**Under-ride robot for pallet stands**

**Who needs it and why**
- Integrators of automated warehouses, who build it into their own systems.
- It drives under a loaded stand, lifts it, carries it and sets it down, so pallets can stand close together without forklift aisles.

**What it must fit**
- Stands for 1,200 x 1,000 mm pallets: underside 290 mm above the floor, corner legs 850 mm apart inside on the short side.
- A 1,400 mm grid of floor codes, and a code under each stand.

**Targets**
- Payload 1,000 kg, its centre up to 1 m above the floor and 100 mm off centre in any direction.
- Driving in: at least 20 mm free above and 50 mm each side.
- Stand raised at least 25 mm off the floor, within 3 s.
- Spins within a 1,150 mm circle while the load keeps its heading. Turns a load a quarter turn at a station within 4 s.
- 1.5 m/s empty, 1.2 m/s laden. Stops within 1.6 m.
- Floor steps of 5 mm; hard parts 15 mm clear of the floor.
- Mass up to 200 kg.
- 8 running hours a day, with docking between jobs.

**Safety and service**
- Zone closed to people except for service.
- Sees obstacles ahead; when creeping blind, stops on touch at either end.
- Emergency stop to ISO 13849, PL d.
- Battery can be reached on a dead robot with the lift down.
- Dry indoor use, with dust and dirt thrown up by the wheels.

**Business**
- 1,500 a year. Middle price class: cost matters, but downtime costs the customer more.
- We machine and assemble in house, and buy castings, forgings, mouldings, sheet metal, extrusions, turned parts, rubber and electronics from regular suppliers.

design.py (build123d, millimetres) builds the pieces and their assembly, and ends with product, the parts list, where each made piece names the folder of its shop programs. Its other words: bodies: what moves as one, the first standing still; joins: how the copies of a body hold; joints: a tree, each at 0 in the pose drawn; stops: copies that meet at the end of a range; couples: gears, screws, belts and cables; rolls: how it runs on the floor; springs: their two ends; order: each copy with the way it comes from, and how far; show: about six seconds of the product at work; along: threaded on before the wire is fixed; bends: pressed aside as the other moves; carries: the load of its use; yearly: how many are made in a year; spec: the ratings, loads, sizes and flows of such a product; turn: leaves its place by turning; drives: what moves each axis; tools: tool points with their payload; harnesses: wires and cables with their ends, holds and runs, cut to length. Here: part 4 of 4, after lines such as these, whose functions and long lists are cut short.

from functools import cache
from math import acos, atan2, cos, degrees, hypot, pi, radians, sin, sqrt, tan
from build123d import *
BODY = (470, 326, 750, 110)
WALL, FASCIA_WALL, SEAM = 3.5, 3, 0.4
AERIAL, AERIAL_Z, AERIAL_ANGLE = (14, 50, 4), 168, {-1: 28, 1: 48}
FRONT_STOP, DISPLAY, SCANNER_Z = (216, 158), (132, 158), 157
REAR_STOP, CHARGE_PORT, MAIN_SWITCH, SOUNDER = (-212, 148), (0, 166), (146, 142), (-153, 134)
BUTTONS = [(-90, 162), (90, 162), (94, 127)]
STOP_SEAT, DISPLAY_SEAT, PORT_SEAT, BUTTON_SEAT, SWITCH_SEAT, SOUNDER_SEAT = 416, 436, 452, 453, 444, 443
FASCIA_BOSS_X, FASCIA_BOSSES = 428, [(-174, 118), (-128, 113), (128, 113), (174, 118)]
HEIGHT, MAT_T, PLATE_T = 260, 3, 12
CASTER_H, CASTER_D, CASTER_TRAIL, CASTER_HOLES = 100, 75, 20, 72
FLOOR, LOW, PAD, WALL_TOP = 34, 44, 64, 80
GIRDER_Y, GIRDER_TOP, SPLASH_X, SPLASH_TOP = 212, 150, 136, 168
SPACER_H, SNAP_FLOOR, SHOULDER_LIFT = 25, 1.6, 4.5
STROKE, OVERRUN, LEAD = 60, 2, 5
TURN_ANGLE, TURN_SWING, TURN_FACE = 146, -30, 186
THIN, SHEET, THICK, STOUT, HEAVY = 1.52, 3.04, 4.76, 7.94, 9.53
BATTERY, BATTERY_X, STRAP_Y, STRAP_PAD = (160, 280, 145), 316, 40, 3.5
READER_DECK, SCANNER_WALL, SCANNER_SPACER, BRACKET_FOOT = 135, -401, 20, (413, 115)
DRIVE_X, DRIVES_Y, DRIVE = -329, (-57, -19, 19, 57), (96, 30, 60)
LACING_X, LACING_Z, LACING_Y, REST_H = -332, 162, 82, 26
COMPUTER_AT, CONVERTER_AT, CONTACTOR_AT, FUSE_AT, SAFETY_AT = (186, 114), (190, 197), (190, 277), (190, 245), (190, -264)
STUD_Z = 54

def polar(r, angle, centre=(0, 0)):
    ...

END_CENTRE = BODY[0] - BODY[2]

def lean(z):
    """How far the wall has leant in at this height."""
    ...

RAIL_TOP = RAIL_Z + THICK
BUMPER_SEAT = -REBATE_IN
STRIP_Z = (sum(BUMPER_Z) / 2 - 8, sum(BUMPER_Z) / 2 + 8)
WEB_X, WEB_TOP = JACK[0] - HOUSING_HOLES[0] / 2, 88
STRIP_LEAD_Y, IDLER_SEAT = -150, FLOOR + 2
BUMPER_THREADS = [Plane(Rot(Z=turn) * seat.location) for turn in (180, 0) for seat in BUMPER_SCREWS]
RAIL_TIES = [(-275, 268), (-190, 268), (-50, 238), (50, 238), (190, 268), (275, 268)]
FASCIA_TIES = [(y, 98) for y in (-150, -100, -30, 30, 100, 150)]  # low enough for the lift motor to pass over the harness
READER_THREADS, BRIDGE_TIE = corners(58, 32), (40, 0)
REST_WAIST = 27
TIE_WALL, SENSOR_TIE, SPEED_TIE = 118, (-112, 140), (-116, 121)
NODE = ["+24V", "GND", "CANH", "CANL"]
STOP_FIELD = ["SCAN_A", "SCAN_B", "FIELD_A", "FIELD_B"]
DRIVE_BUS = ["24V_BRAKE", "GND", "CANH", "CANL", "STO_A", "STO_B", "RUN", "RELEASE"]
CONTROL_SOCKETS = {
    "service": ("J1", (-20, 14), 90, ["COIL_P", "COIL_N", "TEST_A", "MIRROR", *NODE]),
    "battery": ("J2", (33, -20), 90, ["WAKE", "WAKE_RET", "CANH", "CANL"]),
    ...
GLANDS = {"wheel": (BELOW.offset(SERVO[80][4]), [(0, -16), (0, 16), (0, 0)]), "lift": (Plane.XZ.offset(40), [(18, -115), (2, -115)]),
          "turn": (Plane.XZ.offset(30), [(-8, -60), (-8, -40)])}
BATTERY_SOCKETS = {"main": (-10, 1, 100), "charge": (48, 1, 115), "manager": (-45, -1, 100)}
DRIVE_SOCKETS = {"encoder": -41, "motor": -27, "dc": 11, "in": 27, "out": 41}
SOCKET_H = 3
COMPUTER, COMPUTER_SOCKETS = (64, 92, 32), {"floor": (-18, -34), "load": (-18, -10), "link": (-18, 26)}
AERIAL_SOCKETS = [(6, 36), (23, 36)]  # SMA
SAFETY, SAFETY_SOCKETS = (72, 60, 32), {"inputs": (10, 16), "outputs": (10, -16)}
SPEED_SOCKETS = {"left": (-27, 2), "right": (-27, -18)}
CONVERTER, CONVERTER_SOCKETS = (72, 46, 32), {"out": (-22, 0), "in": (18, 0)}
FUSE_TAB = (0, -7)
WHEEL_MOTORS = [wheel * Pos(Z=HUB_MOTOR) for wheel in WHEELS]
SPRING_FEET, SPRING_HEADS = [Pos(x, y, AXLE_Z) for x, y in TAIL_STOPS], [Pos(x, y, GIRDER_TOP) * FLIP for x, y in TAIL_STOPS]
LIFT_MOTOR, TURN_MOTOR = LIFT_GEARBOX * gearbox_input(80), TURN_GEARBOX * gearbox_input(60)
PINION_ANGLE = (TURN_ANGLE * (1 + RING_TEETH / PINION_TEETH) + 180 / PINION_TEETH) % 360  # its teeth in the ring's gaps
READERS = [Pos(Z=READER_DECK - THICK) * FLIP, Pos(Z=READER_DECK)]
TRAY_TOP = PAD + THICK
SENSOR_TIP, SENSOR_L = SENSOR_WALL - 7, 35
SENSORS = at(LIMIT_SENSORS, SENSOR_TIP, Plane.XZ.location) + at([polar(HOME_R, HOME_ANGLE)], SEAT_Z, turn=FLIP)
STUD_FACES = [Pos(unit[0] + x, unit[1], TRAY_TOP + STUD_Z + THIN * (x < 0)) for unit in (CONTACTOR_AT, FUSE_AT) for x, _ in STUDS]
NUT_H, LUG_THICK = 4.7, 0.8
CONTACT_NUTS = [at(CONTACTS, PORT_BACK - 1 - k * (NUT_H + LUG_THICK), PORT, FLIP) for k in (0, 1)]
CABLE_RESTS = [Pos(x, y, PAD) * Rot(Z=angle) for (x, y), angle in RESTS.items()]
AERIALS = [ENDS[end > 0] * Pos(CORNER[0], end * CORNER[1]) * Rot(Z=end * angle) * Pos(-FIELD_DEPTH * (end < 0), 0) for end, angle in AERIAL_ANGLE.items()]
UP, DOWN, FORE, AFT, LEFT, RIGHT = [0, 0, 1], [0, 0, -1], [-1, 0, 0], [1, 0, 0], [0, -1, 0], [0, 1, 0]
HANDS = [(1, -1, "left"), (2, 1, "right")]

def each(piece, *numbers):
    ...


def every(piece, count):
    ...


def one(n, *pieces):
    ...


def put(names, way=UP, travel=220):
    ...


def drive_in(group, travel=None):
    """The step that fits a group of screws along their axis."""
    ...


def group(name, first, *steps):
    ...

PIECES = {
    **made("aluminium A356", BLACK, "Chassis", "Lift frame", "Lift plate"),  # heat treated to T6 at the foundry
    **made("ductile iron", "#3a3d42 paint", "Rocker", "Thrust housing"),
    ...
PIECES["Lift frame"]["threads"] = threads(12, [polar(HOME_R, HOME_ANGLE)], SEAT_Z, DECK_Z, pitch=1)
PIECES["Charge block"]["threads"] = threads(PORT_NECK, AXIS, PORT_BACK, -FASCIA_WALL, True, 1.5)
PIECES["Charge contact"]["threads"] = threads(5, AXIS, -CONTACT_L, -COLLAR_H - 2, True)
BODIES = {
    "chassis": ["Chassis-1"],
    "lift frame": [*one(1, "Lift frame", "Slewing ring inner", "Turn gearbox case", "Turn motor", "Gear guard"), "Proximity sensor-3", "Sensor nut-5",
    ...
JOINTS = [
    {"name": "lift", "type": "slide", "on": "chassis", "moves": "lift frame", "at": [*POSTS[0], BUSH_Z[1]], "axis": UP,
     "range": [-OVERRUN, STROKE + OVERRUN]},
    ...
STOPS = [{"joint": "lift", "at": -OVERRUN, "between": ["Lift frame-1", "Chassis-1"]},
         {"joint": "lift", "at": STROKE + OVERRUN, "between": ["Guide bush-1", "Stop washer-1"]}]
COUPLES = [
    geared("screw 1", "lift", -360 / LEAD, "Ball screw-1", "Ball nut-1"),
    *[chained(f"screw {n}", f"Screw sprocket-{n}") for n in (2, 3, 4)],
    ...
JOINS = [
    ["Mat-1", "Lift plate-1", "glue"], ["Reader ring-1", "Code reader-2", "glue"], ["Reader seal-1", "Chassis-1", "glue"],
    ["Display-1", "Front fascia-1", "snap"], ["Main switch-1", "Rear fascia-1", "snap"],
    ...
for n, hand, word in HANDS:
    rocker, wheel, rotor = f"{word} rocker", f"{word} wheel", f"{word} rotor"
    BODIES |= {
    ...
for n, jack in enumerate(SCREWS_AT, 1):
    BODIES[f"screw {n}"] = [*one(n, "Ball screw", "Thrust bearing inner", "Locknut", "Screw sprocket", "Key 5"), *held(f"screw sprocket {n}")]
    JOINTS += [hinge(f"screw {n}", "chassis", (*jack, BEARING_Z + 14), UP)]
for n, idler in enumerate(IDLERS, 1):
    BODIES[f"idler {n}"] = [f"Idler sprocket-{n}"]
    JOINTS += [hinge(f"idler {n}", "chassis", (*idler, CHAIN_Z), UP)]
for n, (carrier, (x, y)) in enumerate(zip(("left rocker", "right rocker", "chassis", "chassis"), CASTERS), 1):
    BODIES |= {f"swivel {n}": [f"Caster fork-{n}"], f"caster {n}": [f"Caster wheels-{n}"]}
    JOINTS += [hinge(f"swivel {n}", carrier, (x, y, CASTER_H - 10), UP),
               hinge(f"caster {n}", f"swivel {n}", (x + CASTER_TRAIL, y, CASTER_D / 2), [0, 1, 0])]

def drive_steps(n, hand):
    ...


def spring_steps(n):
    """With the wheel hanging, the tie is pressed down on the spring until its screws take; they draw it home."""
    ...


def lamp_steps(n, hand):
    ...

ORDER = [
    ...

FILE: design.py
    group("switchgear", "Switchgear tray-1", put(one(1, "Navigation computer", "Converter", "Contactor", "Main fuse")), drive_in("units"),
          put("Bus bar-1"), put(every("Nut M5", 4))),  # terminal nuts, here and at the charge port, come off again for the lugs
    group("controller", "Control tray-1", put(each("Standoff", *range(7, 13)), DOWN, 20), put("Control board-1"), drive_in("control board"),
          put("Safety controller-1"), drive_in("safety controller"),
          put(every("Proximity sensor", 2), LEFT, 40), put(every("Sensor nut", 2), RIGHT, 20), put(each("Sensor nut", 3, 4), LEFT, 40)),
    put("@switchgear"), put("@controller"), drive_in("side trays"),
    put(every("Cable rest", 4)), drive_in("cable rests"),
    *drive_steps(1, -1), *drive_steps(2, 1), *spring_steps(1), *spring_steps(2), drive_in("girder ties"),
    group("readers", "Reader bridge-1", put("Code reader-1", DOWN, 100), drive_in("floor reader"), put("Code reader-2"), drive_in("load reader"),
          put("Reader ring-1")),
    put("@readers"), drive_in("reader bridge"),
    group("front panel", "Front fascia-1", put(["Stop button-1", "Display-1"], FORE, 70), put("Stop button nut-1", AFT, 40),
          put("Aerial-1", AFT, 40), put("Fascia bracket-1", AFT, 40), drive_in("fascia 1")),
    group("charge port", "Charge block-1", put(every("Charge contact", 2), AFT, 30), put(every("Washer M5", 2), FORE, 20),
          put(each("Nut M5", 5, 6), FORE, 20), put(each("Nut M5", 7, 8), FORE, 20)),
    group("rear panel", "Rear fascia-1", put(["Stop button-2", "Sounder-1", "Main switch-1", *every("Push button", 3)], AFT, 70),
          put("@charge port", AFT, 40),
          put(["Stop button nut-2", "Charge block nut-1", *every("Button nut", 4)], FORE, 40), *lamp_steps(1, -1), *lamp_steps(2, 1),
          put(each("Stud cap", 5, 6), FORE, 20), put("Aerial-2", FORE, 40), put("Fascia bracket-2", FORE, 40), drive_in("fascia 2")),
    put("Battery tray-1"),
    group("turn drive", one(1, "Turn gearbox case", "Turn gearbox output", "Turn gearbox input"),
          put(one(1, "Turn motor", "Turn rotor"), [*polar(-1, TURN_SWING), 0], 50), drive_in("turn motor"), put("Pinion key-1", [*polar(1, PINION_ANGLE), 0], 10)),
    group("lift frame", "Lift frame-1", put(every("Guide bush", 2)), put("@turn drive", DOWN, 100), drive_in("turn gearbox"),
          put(one(1, "Slewing ring inner", "Slewing ring outer")), drive_in("ring"), put("Pinion-1"), put("Pinion washer-1"), drive_in("pinion"),
          put("Proximity sensor-3", DOWN, 30), put("Sensor nut-5", DOWN, 30), put(every("Guard spacer", 4))),
    put("@lift frame"), drive_in("ball nuts", 70), put(every("Stop washer", 2)), drive_in("stop washers"),
    drive_in("rail studs"), put(every("Rail post", 4)), put(every("Side rail", 2)), drive_in("rails"),
    put(every("Shoulder spacer", 4), UP, 20), put(every("Snap post", 8), UP, 20),
    put("Switch strip-1", FORE, 130), put("Switch strip-2", AFT, 130), put("Bumper-1", FORE, 130), put("Bumper-2", AFT, 130),
    *[drive_in(f"bumper {k}") for k in range(len(BUMPER_THREADS))],
    put("Front shell-1"), put("Rear shell-1"), drive_in("shells"),
    group("scanner", "Scanner-1", put(every("Scanner spacer", 4), AFT, 30)),
    put("@front panel"), put("@rear panel"), drive_in("fascia brackets"), put("@scanner", FORE, 100), drive_in("scanner"),
    *[group(f"strap {n}", f"Battery strap-{n}", put(f"Strap pad-{n}", DOWN, 160)) for n in (1, 2)],
    put(every("Stud cap", 4), UP, 20), put("Battery-1"), put("@strap 1"), put("@strap 2"), put(every("Collar screw", 2), UP, 20), drive_in("straps"),
    put("Gear guard-1"), drive_in("guard"),
    put("Wheel arch-1", [0, -1, 0], 50), drive_in("arch 1"), put("Wheel arch-2", [0, 1, 0], 50), drive_in("arch 2"),
    put("Lift plate-1"), drive_in("plate"), put("Mat-1"), put(every("Mat plug", 8)),
    # The shoulders go in under the parked plate, the way that they come out of a robot without power.
    *[{"put": [name], "path": [[0, 0, SHOULDER_LIFT], [end * 500, 0, 0]]} for name, end in (("Front shoulder-1", -1), ("Rear shoulder-1", 1))],
    drive_in("shoulders", 45), put(every("Warning label", 2), UP, 20),
]


# ---------------------------------------------------------------- wiring
# 48 V, 49 A, 92 A for a second: battery, 60 A slow fuse, contactor, power board; from there a 30 A fuse and a pair to each servo drive.
#   Each wheel takes 18 A, 44 A at its peak, and the turn 10 A; the lift, 18 A, runs only at a standstill.
# 24 V, 6 A: converter behind its own 7.5 A fuse, ahead of the contactor. The control board fuses it in two rails:
#   2 A for computer, safety controller, scanner, display, sensors, lamps and sounder; 3.5 A for the drives' logic and the four brakes.
# 5 V, 1.6 A: navigation computer, over USB to both code readers. 3.3 V, 0.5 A: on the control board.
# Each motor has a three-wire power lead and a screened lead for encoder and brake to its own drive.
# Stop circuit: both stop buttons (two pulsed channels), both edges (8k2 at the far end) and the scanner's two outputs go to the safety controller.
#   A trip or a broken wire drops RUN, and the drives brake at 0.8 m/s2 and close their brakes; 2.1 s later STO_A, STO_B and the contactor drop.
#   Buttons and edges latch until RESET is pressed with the contactor's mirror contact closed.
# Safe speed: each wheel motor's safety encoder has its own screened lead to the safety controller, which picks the scanner's field by speed and
#   direction. It trips over 1.5 m/s, and over 0.1 m/s backward or with the field off. From that creep the robot stops 12.3 mm after touching:
#   3 mm to trip, 3 in 30 ms of response and 6.3 to brake.
# Radio: a coaxial lead from the navigation computer to an aerial behind each fascia.
# While it is held, the RELEASE button feeds the brakes of wheels and turn directly, also in a stop; its wire doesn't reach the lift's drive.
# The main switch makes the battery's management switch its outlet on and off.

DRIVE_TOP = LOW + THICK + DRIVE[2] + SOCKET_H
CORE_COLOURS = ["brown", "blue", "black", "white", "green", "yellow", "grey", "pink"]


def wire_end(on, by, point, out, row=RIGHT, **more):
    return {"on": on, "by": by, "at": [round(v, 2) for v in point], "out": [round(v, 4) for v in out], "row": row, **more}


def tie(on, point, along):
    return {"tie": on, "at": [round(v, 2) for v in point], "along": along}


def taped(on, point, along):
    return {"by": "tape", "on": on, "at": list(point), "along": along}


def controller(socket):
    return {"board": "Control board-1", "ref": CONTROL_SOCKETS[socket][0], "keyed": "coloured housing and a label"}


def on_battery(socket, by):
    x, side, z = BATTERY_SOCKETS[socket]
    return wire_end("Battery-1", by, (BATTERY_X + x, side * (BATTERY[1] / 2 + 4), PAD + THIN + z), [0, side, 0], AFT, after="Battery-1")


def on_drive(n, socket, by):
    return wire_end(f"Servo drive-{n}", by, (DRIVE_X + DRIVE_SOCKETS[socket], DRIVES_Y[n - 1], DRIVE_TOP), UP,
                    keyed="numbered sleeve and cut length")


def on_unit(unit, place, socket, height, by, row=AFT, **more):
    return wire_end(unit, by, (place[0] + socket[0], place[1] + socket[1], TRAY_TOP + height + SOCKET_H), UP, row, **more)


def on_stud(k, out):
    return wire_end("Contactor-1" if k < 2 else "Main fuse-1", "ring M5", STUD_FACES[k].position, out, UP)


def on_contact(n, out):
    return wire_end(f"Charge contact-{n}", "ring M5", (CONTACT_NUTS[0][n - 1] * Pos(Z=NUT_H)).position, out, FORE)


def on_rail(side, r):
    """Ties along a side rail from the rear, for a bundle of this radius."""
    return {f"rail{k}": tie(f"Side rail-{1 + (side > 0)}", (-x, side * y, RAIL_TOP + r), FORE) for k, (x, y) in enumerate(RAIL_TIES, 1)}


def along_rail(side):
    y, z = side * 262, RAIL_TOP + 6
    return ["rail1", 87, "rail2", 148, [135, y, z], "rail3", 102, "rail4", 148, [-135, y, z], "rail5", 87, "rail6"]


def on_bracket(way, r):
    return {f"y{y}": tie(f"Fascia bracket-{1 + (way > 0)}", (way * (FASCIA_BOSS_X - SHEET - r), y, z), RIGHT) for y, z in FASCIA_TIES}


def on_rest(n, r):
    waist = Plane(CABLE_RESTS[n - 1] * Pos(REST_WAIST, 0, REST_H + r))
    return tie(f"Cable rest-{n}", waist.origin, [round(v, 4) for v in waist.x_dir])


def on_lacing_bar(n):
    return tie("Lacing bar-1", (LACING_X + 12, DRIVES_Y[n - 1], LACING_Z + 5.5), FORE)


def down_to_drive(n):
    over = [LACING_X - 8, DRIVES_Y[n - 1], LACING_Z + 6]
    return [["bar", 72, over, "motor"], ["bar", 88, over, "encoder"]]


def edge_plug(way, out, mates, **more):
    return {"by": "JST SM 2", "at": [way * 406, STRIP_LEAD_Y, 72], "out": out, "row": RIGHT, "mates": mates, **more}


def edge_lead(n, way, name):
    """A safety edge's lead is sleeved, and threaded through the chassis wall before its housing goes on."""
    z = sum(STRIP_Z) / 2
    x = END_CENTRE + sqrt((BODY[2] + BUMPER_SEAT) ** 2 - STRIP_LEAD_Y ** 2)
    return {"name": f"{name} edge", "after": f"Switch strip-{n}", "runs": [covered("braid", "strip", 51, [way * 428, STRIP_LEAD_Y, z], "plug")],
            "ends": {"strip": wire_end(f"Switch strip-{n}", "lead", (way * x, STRIP_LEAD_Y, z), [-way, 0, 0], pitch=1.6),
                     "plug": edge_plug(way, DOWN, f"{name}.edge", fitted_in_place=True)},
            "wires": [[f"EDGE_{name[0]}", "strip.1", "plug.1", "AWG24 green", 0.1], [f"EDGE_{name[0]}_RET", "strip.2", "plug.2", "AWG24 yellow", 0.1]]}


def cable(kind, d, start, finish, nets, amps=0.2, heavy=()):
    return {"kind": kind, "d": d, "from": start, "to": finish,
            "cores": [[net, str(k), str(k), CORE_COLOURS[k - 1], dict(heavy).get(net, amps)] for k, net in enumerate(nets, 1)]}


def fan_out(socket, size, *targets):
    """Wires from a socket of the controller, pin after pin, to ends given as (name, number of pins, amps)."""
    pins = [(f"{name}.{k + 1}", amps) for name, count, amps in targets for k in range(count)]
    return [[f"{net}>LAMP" if net.startswith("LAMP") else net, f"{socket}.{k + 1}", pin,
             f"{size} {'black' if net == 'GND' else 'red' if '24V' in net else CORE_COLOURS[3 + k % 3]}", amps]
            for k, (net, (pin, amps)) in enumerate(zip(CONTROL_SOCKETS[socket][3], pins))]


def covered(cover, *via):
    return {"via": list(via), "cover": cover}


def gland(place, axis, k):
    face, points = GLANDS[axis]
    return Plane(place * face.location * Pos(*points[k]))


def motor_leads(name, motor, place, axis, n, amps, after, holds, runs):
    power, signal = (gland(place, axis, k) for k in (0, 1))
    return {"name": name, "after": after, "holds": holds, "runs": runs,
            "ends": {"power": wire_end(motor, "lead", power.origin, power.z_dir, AFT, pitch=3.7),
                     "signal": wire_end(motor, "lead", signal.origin, signal.z_dir, AFT, pitch=0.8),
                     "motor": on_drive(n, "motor", "MR60"), "encoder": on_drive(n, "encoder", "JST PH 6")},
            "wires": [[phase, f"power.{k}", f"motor.{k}", f"AWG14 silicone {colour}", amps] for k, phase,
                      colour in ((1, "U", "yellow"), (2, "V", "green"), (3, "W", "blue"))],
            "cables": [cable("6x0.14 screened robot cable", 5, "signal", "encoder", ["+5V", "0V", "DATA+", "DATA-", "BRAKE+", "BRAKE-"], 0.5)]}


def wheel_leads(n, hand, word):
    """The right one stays low under the turn motor's moving loop, and rises on the end of its drive."""
    drive, to_rest = (1, 145) if hand < 0 else (4, 182)
    y = DRIVES_Y[drive - 1]
    holds, to_bar = {"rest": on_rest(n, 5), "bar": on_lacing_bar(drive)}, [240, [-205, hand * 58, 101], [-262, y, 135]]
    if hand > 0:
        holds["case"] = taped(f"Servo drive-{drive}", (DRIVE_X + DRIVE[0] / 2 + 5.5, y, DRIVE_TOP - 6), UP)
        to_bar = [158, [-200, 62, 82], [-245, 60, 72], "case", 90]
    return motor_leads(f"{word.title()} wheel motor", f"Wheel motor-{n}", WHEEL_MOTORS[n - 1], "wheel", drive, 19, "@readers", holds,
                       [covered("braid", "power", to_rest, [-54, hand * 52, 112], "rest"), ["signal", to_rest, [-54, hand * 42, 98], "rest"],
                        covered("braid", "rest", *to_bar, "bar"), *down_to_drive(drive)])


def drive_supply(n):
    amps = 10 if n == 3 else 18
    return {"ends": {f"out{n}": {"board": "Power board-1", "ref": f"J{n + 2}", "keyed": "all four are alike in rating"},
                     f"dc{n}": on_drive(n, "dc", "XT60")},
            "wires": [["GND", f"out{n}.1", f"dc{n}.1", "AWG12 silicone black", amps], [f"DRIVE{n}", f"out{n}.2", f"dc{n}.2", "AWG12 silicone red", amps]]}


BUS_AMPS = {"24V_BRAKE": 2.6, "GND": 2.6, "RELEASE": 1.5}


def drive_link(a, b, nets, *way):
    return {"name": f"Drive link {a} to {b}", "after": "Servo drive-1",
            "ends": {"out": on_drive(a, "out", "Micro-Fit 2x4"), "in": on_drive(b, "in", "Micro-Fit 2x4")},
            "runs": [covered("twisted", "out", *way, "in")],
            "wires": [[net, f"out.{k}", f"in.{k}", f"AWG22 {CORE_COLOURS[k - 1]}", BUS_AMPS.get(net, 0.1)] for k, net in enumerate(nets, 1)]}


def sensor_lead(n, socket, holds, run):
    back = Plane(SENSORS[n - 1] * Pos(Z=SENSOR_L))
    return {"name": f"{socket.title()} sensor", "after": "@lift frame", "holds": holds, "runs": [run],
            "ends": {"sensor": wire_end(f"Proximity sensor-{n}", "lead", back.origin, back.z_dir, AFT, pitch=1), socket: controller(socket)},
            "cables": [cable("3x0.14 robot cable", 3.5, "sensor", socket, CONTROL_SOCKETS[socket][3], 0.02)]}


def reader_cable(n, socket, run, holds=(), **plug):
    return {"name": f"{socket.title()} reader", "after": "@readers", "holds": dict(holds), "runs": [run],
            "ends": {"reader": wire_end(f"Code reader-{n}", "USB-C", (READERS[n - 1] * Pos(23 + SOCKET_H, 0, 22)).position, AFT, UP, **plug),
                     "computer": on_unit("Navigation computer-1", COMPUTER_AT, COMPUTER_SOCKETS[socket], COMPUTER[2], "USB-C", RIGHT, keyed="a label")},
            "cables": [{"kind": "USB cable", "d": 4, "from": "reader", "to": "computer", "amps": 0.8}]}

def aerial_lead(n, name, holds, run):
    feed = Plane(AERIALS[n - 1] * Pos(BODY[3] - lean(AERIAL_Z) - FASCIA_WALL - AERIAL[2], 0, AERIAL_Z))
    return {"name": f"{name} aerial", "after": "@scanner", "holds": holds, "runs": [run],
            "ends": {"aerial": wire_end(f"Aerial-{n}", "lead", feed.origin, -feed.x_dir, UP),
                     "radio": on_unit("Navigation computer-1", COMPUTER_AT, AERIAL_SOCKETS[n - 1], COMPUTER[2], "SMA", keyed="either socket serves")},
            "cables": [{"kind": "coax RG174", "d": 2.8, "from": "aerial", "to": "radio"}]}


SPEED_GLANDS = {word: gland(WHEEL_MOTORS[n - 1], "wheel", 2) for n, _, word in HANDS}
DC_X, TRUNK_Z = DRIVE_X + DRIVE_SOCKETS["dc"], 148

HARNESSES = [
    {"name": "Battery", "after": "Side rail-2",
     "ends": {"battery": on_battery("main", "SB50"), "fuse": on_stud(3, AFT), "contactor": on_stud(1, AFT),
              "fused": wire_end("Main fuse-1", "spade 6.3", (FUSE_AT[0] + FUSE_TAB[0], FUSE_AT[1] + FUSE_TAB[1], TRAY_TOP + STUD_Z), UP, AFT),
              "converter": on_unit("Converter-1", CONVERTER_AT, CONVERTER_SOCKETS["in"], CONVERTER[2], "XT30", RIGHT),
              "plus": {"board": "Power board-1", "ref": "J1", "out": UP}, "minus": {"board": "Power board-1", "ref": "J2", "out": UP}},
     "holds": {"fork": taped("Caster plate-2", (268, 240, CASTER_H + HEAVY + 6), AFT),
               "plate": taped("Caster plate-2", (300, 268, CASTER_H + HEAVY + 5), AFT), **on_rail(1, 5.5),
               "split": {"at": [-365, 160, 140], "along": [0, -0.6, -0.8]}},
     "runs": [covered("braid", "battery", 115, [312, 215, 150], "fork", 57, "fuse"), ["fork", 95, [228, 212, 135], "converter"],
              ["converter", 80, [200, 215, 150], "fused"],
              covered("braid", "battery", 155, [322, 225, 180], [322, 262, 198], "rail1"),
              covered("braid", "contactor", 89, "plate", 175, [350, 268, 160], "rail1"),
              covered("braid", *along_rail(1), 175, [-335, 235, 190], "split"), ["split", 81, "plus"], ["split", 89, "minus"]],
     "wires": [["BAT+", "battery.2", "fuse.1", "AWG8 silicone red", 49], ["GND", "battery.1", "minus.1", "AWG8 silicone black", 46],
               ["+48V", "contactor.1", "plus.1", "AWG8 silicone red", 46], ["FUSED+", "fused.1", "converter.2", "AWG16 silicone red", 3],
               ["GND", "battery.1", "converter.1", "AWG16 silicone black", 3]]},
    {"name": "Drive supply", "after": "@drive tray",
     "ends": {name: value for n in range(1, 5) for name, value in drive_supply(n)["ends"].items()},
     "holds": {"fan": {"at": [DC_X + 4, 84, TRUNK_Z - 6], "along": LEFT},
               **{f"b{n}": {"at": [DC_X, DRIVES_Y[n - 1] + 19, TRUNK_Z], "along": LEFT} for n in (2, 3)}},
     "runs": [*[[f"out{n}", 90 if n < 3 else 80, "fan"] for n in range(1, 5)], ["fan", 38, "dc4"], covered("ties", "fan", 48, "b3", 39, "b2"),
              ["b3", 31, "dc3"], ["b2", 31, "dc2"], ["b2", 75, "dc1"]],
     "wires": [wire for n in range(1, 5) for wire in drive_supply(n)["wires"]]},
    drive_link(1, 4, DRIVE_BUS, 160, [-280, -35, 146], [-280, 35, 146]), drive_link(4, 3, DRIVE_BUS, 55), drive_link(3, 2, DRIVE_BUS[:-1], 55),
    *[wheel_leads(*hand) for hand in HANDS],
    motor_leads("Lift motor", "Lift motor-1", LIFT_MOTOR, "lift", 2, 12, "@readers", {},
                [covered("braid", "power", 105, [-380, -45, 162], "motor"), ["signal", 95, "encoder"]]),
    motor_leads("Turn motor", "Turn motor-1", TURN_MOTOR, "turn", 3, 11, "@lift frame", {"bar": on_lacing_bar(3)},
                [covered("braid", "power", 170, [-258, 36, 145], "bar"), ["signal", 190, [-242, 36, 136], [-268, 8, 158], "bar"], *down_to_drive(3)]),
    {"name": "Service", "after": "@readers",
     "ends": {"service": controller("service"), "supply": controller("supply"),
              "converter": on_unit("Converter-1", CONVERTER_AT, CONVERTER_SOCKETS["out"], CONVERTER[2], "JST VH 2"),
              "coil": wire_end("Contactor-1", "lead", (CONTACTOR_AT[0], CONTACTOR_AT[1] + 12, TRAY_TOP + STUD_Z), UP, AFT, pitch=2.5),
              "computer": on_unit("Navigation computer-1", COMPUTER_AT, COMPUTER_SOCKETS["link"], COMPUTER[2], "JST XH 4", RIGHT)},
     "holds": {"left": on_rest(3, 3.5), "right": on_rest(4, 3.5), "fork": taped("Navigation computer-1", (150.5, 122, 96), RIGHT),
               "case": taped("Converter-1", (151, 185, 94), RIGHT)},
     "runs": [["service", 140, [145, -92, 104], "left"], ["supply", 125, [140, -90, 98], "left"],
              covered("twisted", "left", 100, "right", 110, [118, 86, 96], "fork"), ["fork", 65, [156, 146, 122], "computer"],
              ["fork", 65, "case", 65, [154, 204, 122], "converter"], ["case", 165, [152, 250, 130], [170, 286, 148], "coil"]],
     "wires": fan_out("supply", "AWG18", ("converter", 2, 4.5)) + fan_out("service", "AWG22", ("coil", 4, 0.2), ("computer", 4, 0.9))},
    {"name": "Safety", "after": "Safety controller-1",
     "ends": {"safety": controller("safety"),
              **{name: on_unit("Safety controller-1", SAFETY_AT, socket, SAFETY[2], "pluggable 3.81 11", keyed="coding pins")
                 for name, socket in SAFETY_SOCKETS.items()}},
     "runs": [["safety", 90, [188, -228, 128], "inputs"], ["safety", 138, [188, -245, 146], "outputs"]],
     "wires": fan_out("safety", "AWG24", ("inputs", 11, 0.2), ("outputs", 11, 0.4))},
    {"name": "Safe speed", "after": "@readers",
     "ends": {**{word: wire_end(f"Wheel motor-{n}", "lead", SPEED_GLANDS[word].origin, SPEED_GLANDS[word].z_dir, AFT, pitch=0.8) for n, _, word in HANDS},
              **{f"{word}_in": on_unit("Safety controller-1", SAFETY_AT, socket, SAFETY[2], "Micro-Fit 2x3", RIGHT, keyed="marked sleeve and cut length")
                 for word, socket in SPEED_SOCKETS.items()}},
     "holds": {"bridge": tie("Reader bridge-1", (*BRIDGE_TIE, READER_DECK - THICK - 2.7), LEFT),
               "wall": tie("Control tray-1", (TIE_WALL - 4.5, *SPEED_TIE), LEFT), "girder": taped("Chassis-1", (SPLASH_X + 9.5, -GIRDER_Y, 142), LEFT)},
     "runs": [["left", 190, [54, -48, 112], [105, -72, 122], "wall"], ["right", 115, [22, 46, 112], "bridge", 152, [80, -60, 121], "wall"],
              ["wall", 110, [131, -162, 130], "girder"], ["girder", 72, "left_in"], ["girder", 95, [154, -258, 150], "right_in"]],
     "cables": [cable("6x0.14 screened robot cable", 5, word, f"{word}_in", [f"{net}_{word[0].upper()}" for net in ("5V", "0V", "SIN", "NSIN", "COS", "NCOS")])
                for word in SPEED_SOCKETS]},
    aerial_lead(1, "Front", {"plate": taped("Caster plate-2", (290, 200, CASTER_H + HEAVY + 1.5), AFT),
                             **{f"rail{k}": taped("Side rail-2", (x, 228, RAIL_TOP + 1.5), FORE) for k, x in enumerate(range(295, -296, -118))}},
                ["radio", 150, [232, 182, 142], "plate", 195, [358, 210, 152], "rail0", *[v for k in range(1, 6) for v in (119, f"rail{k}")],
                 135, [-355, 232, 172], "aerial"]),
    aerial_lead(2, "Rear", {"plate": taped("Caster plate-2", (316, 186, CASTER_H + HEAVY + 1.5), AFT)},
                ["radio", 142, [245, 166, 142], "plate", 165, [366, 240, 140], "aerial"]),
    {"name": "Battery management", "after": "Battery-1", "ends": {"battery": controller("battery"), "pack": on_battery("manager", "Micro-Fit 2x2")},
     "runs": [covered("twisted", "battery", 125, [245, -180, 150], "pack")], "wires": fan_out("battery", "AWG24", ("pack", 4, 0.1))},
    sensor_lead(1, "low", {}, ["sensor", 44, "low"]),
    sensor_lead(2, "high", {}, ["sensor", 100, "high"]),
    sensor_lead(3, "home", {"wall": tie("Control tray-1", (TIE_WALL + THICK + 2, *SENSOR_TIE), UP)},
                ["sensor", 198, [120, -78, 80], "wall", 165, [165, -116, 172], "home"]),
    reader_cable(1, "floor", ["reader", 185, [100, 30, 116], [140, 66, 152], "computer"]),
    reader_cable(2, "load", ["reader", 110, [34, 48, 128], "web", 160, [135, 96, 148], "computer"],
                 {"web": taped("Chassis-1", (WEB_X, 66, WEB_TOP + 2.5), [0.8, 0.6, 0])}, exit=RIGHT),
    edge_lead(1, -1, "Front"),
    edge_lead(2, 1, "Rear"),
    {"name": "Front", "after": "@scanner",
     "ends": {**{name: controller(name) for name in ("front", "scanner", "display", "drives")}, "drive": on_drive(1, "in", "Micro-Fit 2x4"),
              "edge": edge_plug(-1, UP, "Front edge.plug"),
              "laser": wire_end("Scanner-1", "lead", (SCANNER_WALL - 8, 0, SCANNER_Z - 20), DOWN, pitch=1),
              "screen": wire_end("Display-1", "JST XH 4", (14 - DISPLAY_SEAT, *DISPLAY), AFT),
              "stop": wire_end("Stop button-1", "spade 2.8", (32 - STOP_SEAT, *FRONT_STOP), AFT, pitch=5)},
     "holds": {"root": {"at": [284, -208, 152], "along": AFT}, **on_rail(-1, 6.5), **on_bracket(-1, 5)},
     "runs": [*[[name, length, "root"] for name, length in (("front", 146), ("scanner", 110), ("display", 126), ("drives", 100))],
              covered("braid", "root", 292, [348, -242, 172], *along_rail(-1)),
              ["rail6", 290, [-315, -225, 200], [-300, -110, 196], "drive"],
              covered("braid", "rail6", 255, [-350, -262, 180], [-405, -210, 120], "y-150", 51, "y-100"),
              ["y-100", 100, [-410, -84, 96], [-404, -115, 96], "edge"], ["y-100", 125, [-410, -30, 104], "laser"],
              ["y-100", 71, "y-30", 61, "y30", 71, "y100", 133, [-383, 140, 126], "screen"],
              ["y100", 52, "y150", 144, [-392, 176, 124], [-354, 200, 156], "stop"]],
     "wires": fan_out("front", "AWG24", ("stop", 4, 0.1), ("edge", 2, 0.1)),
     "cables": [cable("8x0.14 screened cable", 5.4, "scanner", "laser", NODE + STOP_FIELD),
                cable("4x0.14 screened cable", 4.4, "display", "screen", NODE),
                cable("8x0.34 screened cable", 6.8, "drives", "drive", DRIVE_BUS, heavy=BUS_AMPS)]},
    {"name": "Rear", "after": "@scanner",
     "ends": {"rear": controller("rear"), "edge": edge_plug(1, UP, "Rear edge.plug"),
              "stop": wire_end("Stop button-2", "spade 2.8", (STOP_SEAT - 32, *REAR_STOP), FORE, pitch=5),
              **{f"button{n}": wire_end(f"Push button-{n}", "solder", (BUTTON_SEAT - 22, *p), FORE, pitch=6) for n, p in enumerate(BUTTONS, 1)},
              "switch": wire_end("Main switch-1", "spade 2.8", (SWITCH_SEAT - 11, *MAIN_SWITCH), FORE, UP, pitch=7),
              "sounder": wire_end("Sounder-1", "lead", (SOUNDER_SEAT - 16, *SOUNDER), FORE, pitch=3),
              **{f"lamp{n}": {"board": f"Lamp board-{n}", "ref": "J1"} for n in (1, 2)}},
     "holds": {"fork": taped("Caster plate-1", (316, -198, CASTER_H + HEAVY + 4), AFT), **on_bracket(1, 3.5)},
     "runs": [covered("braid", "rear", 135, [245, -186, 124], "fork", 150, [402, -195, 115], "y-150"), ["fork", 75, [345, -210, 135], "stop"],
              ["fork", 115, [360, -238, 140], "lamp1"],
              ["y-150", 52, "y-100", 72, "y-30", 62, "y30", 72, "y100", 52, "y150", 148, [385, 215, 135], "lamp2"],
              ["y-100", 105, [410, -84, 100], [405, -120, 102], "edge"], ["y-150", 62, [410, -140, 118], "sounder"],
              ["y-100", 84, [412, -88, 140], "button1"],
              ["y30", 106, [412, 80, 142], "button2"], ["y30", 87, [414, 82, 120], "button3"], ["y100", 81, [408, 135, 130], "switch"]],
     "wires": fan_out("rear", "AWG24", ("stop", 4, 0.1),
                      *[(name, 2, BUS_AMPS["RELEASE"] if name == "button3" else 0.1)
                        for name in ("edge", "button1", "button2", "button3", "switch", "lamp1", "lamp2", "sounder")])},
    {"name": "Charge", "after": "Battery-1",
     "ends": {"contact1": on_contact(1, UP), "contact2": on_contact(2, RIGHT), "pack": on_battery("charge", "XT60")},
     "holds": {"case": taped("Battery-1", (BATTERY_X + BATTERY[0] / 2 + 4, 110, 190), RIGHT)},
     "runs": [["contact1", 145, [428, 20, 204], "case"], ["contact2", 105, [415, 60, 176], "case"],
              covered("braid", "case", 115, [390, 178, 185], "pack")],
     "wires": [["CHARGE-", "contact1.1", "pack.1", "AWG12 silicone black", 20], ["CHARGE+", "contact2.1", "pack.2", "AWG12 silicone red", 20]]},
]

product = {
    "name": "Under-ride pallet lifting robot",
    "yearly": 1500,
    "pieces": PIECES,
    "bodies": BODIES,
    "joins": JOINS,
    "joints": JOINTS,
    "stops": STOPS,
    "couples": COUPLES,
    "bends": [one(n, "Buffer", "Rocker") for n in (1, 2)],
    "springs": [{"copy": f"Rocker spring-{n}", "from": [f"{word} rocker", list(SPRING_FEET[n - 1].position)],
                 "to": ["chassis", list(SPRING_HEADS[n - 1].position)]} for n, _, word in HANDS],
    "drives": [
        # 2.4 Nm x 21 x 0.95; the peak is the hub's rating. The ramps are 0.5 m/s2 up and 0.8 down; the speed is 1.2 m/s laden, 1.5 empty.
        *[{"joint": f"{word} wheel", "by": one(n, "Wheel motor", "Wheel rotor"), "rated": 47, "peak": 115, "speed": 857, "brake": True} for n, _,
          word in HANDS],
        # 2.4 Nm x 10 on a lead of 5 mm, at an efficiency of 0.8
        {"joint": "lift", "by": one(1, "Lift motor", "Lift rotor"), "rated": 24000, "peak": 36000, "speed": 25, "brake": True},
        # The gearbox's 42 Nm, and its peak of 60 Nm, x 7 x 0.96
        {"joint": "turn", "by": one(1, "Turn motor", "Turn rotor"), "rated": 280, "peak": 400, "speed": 51, "brake": True},
    ],
    "tools": [{"on": "Lift plate-1", "at": [0, 0, HEIGHT], "payload_kg": 1000}],
    "carries": [{"on": ["Lift plate-1"], "newtons": 9810}],
    "rolls": {"along": FORE, "wheels": [["left wheel", "Tread-1"], ["right wheel", "Tread-2"],
        *[[f"caster {n}", f"Caster wheels-{n}"] for n in range(1, 5)]]},
    "order": ORDER,
    "harnesses": HARNESSES,
    "show": [{"light": True, "seconds": 0.3}, {"move": {"roll": 500}, "seconds": 1.2}, {"move": {"lift": STROKE}, "seconds": 2.4},
             {"move": {"turn": 90}, "seconds": 1.8}, {"move": {"roll": 0}, "seconds": 1.2}],
    "spec": {"size": [970, 667, 260], "grams": 180000, "volts": 48, "run_hours": 8},
}
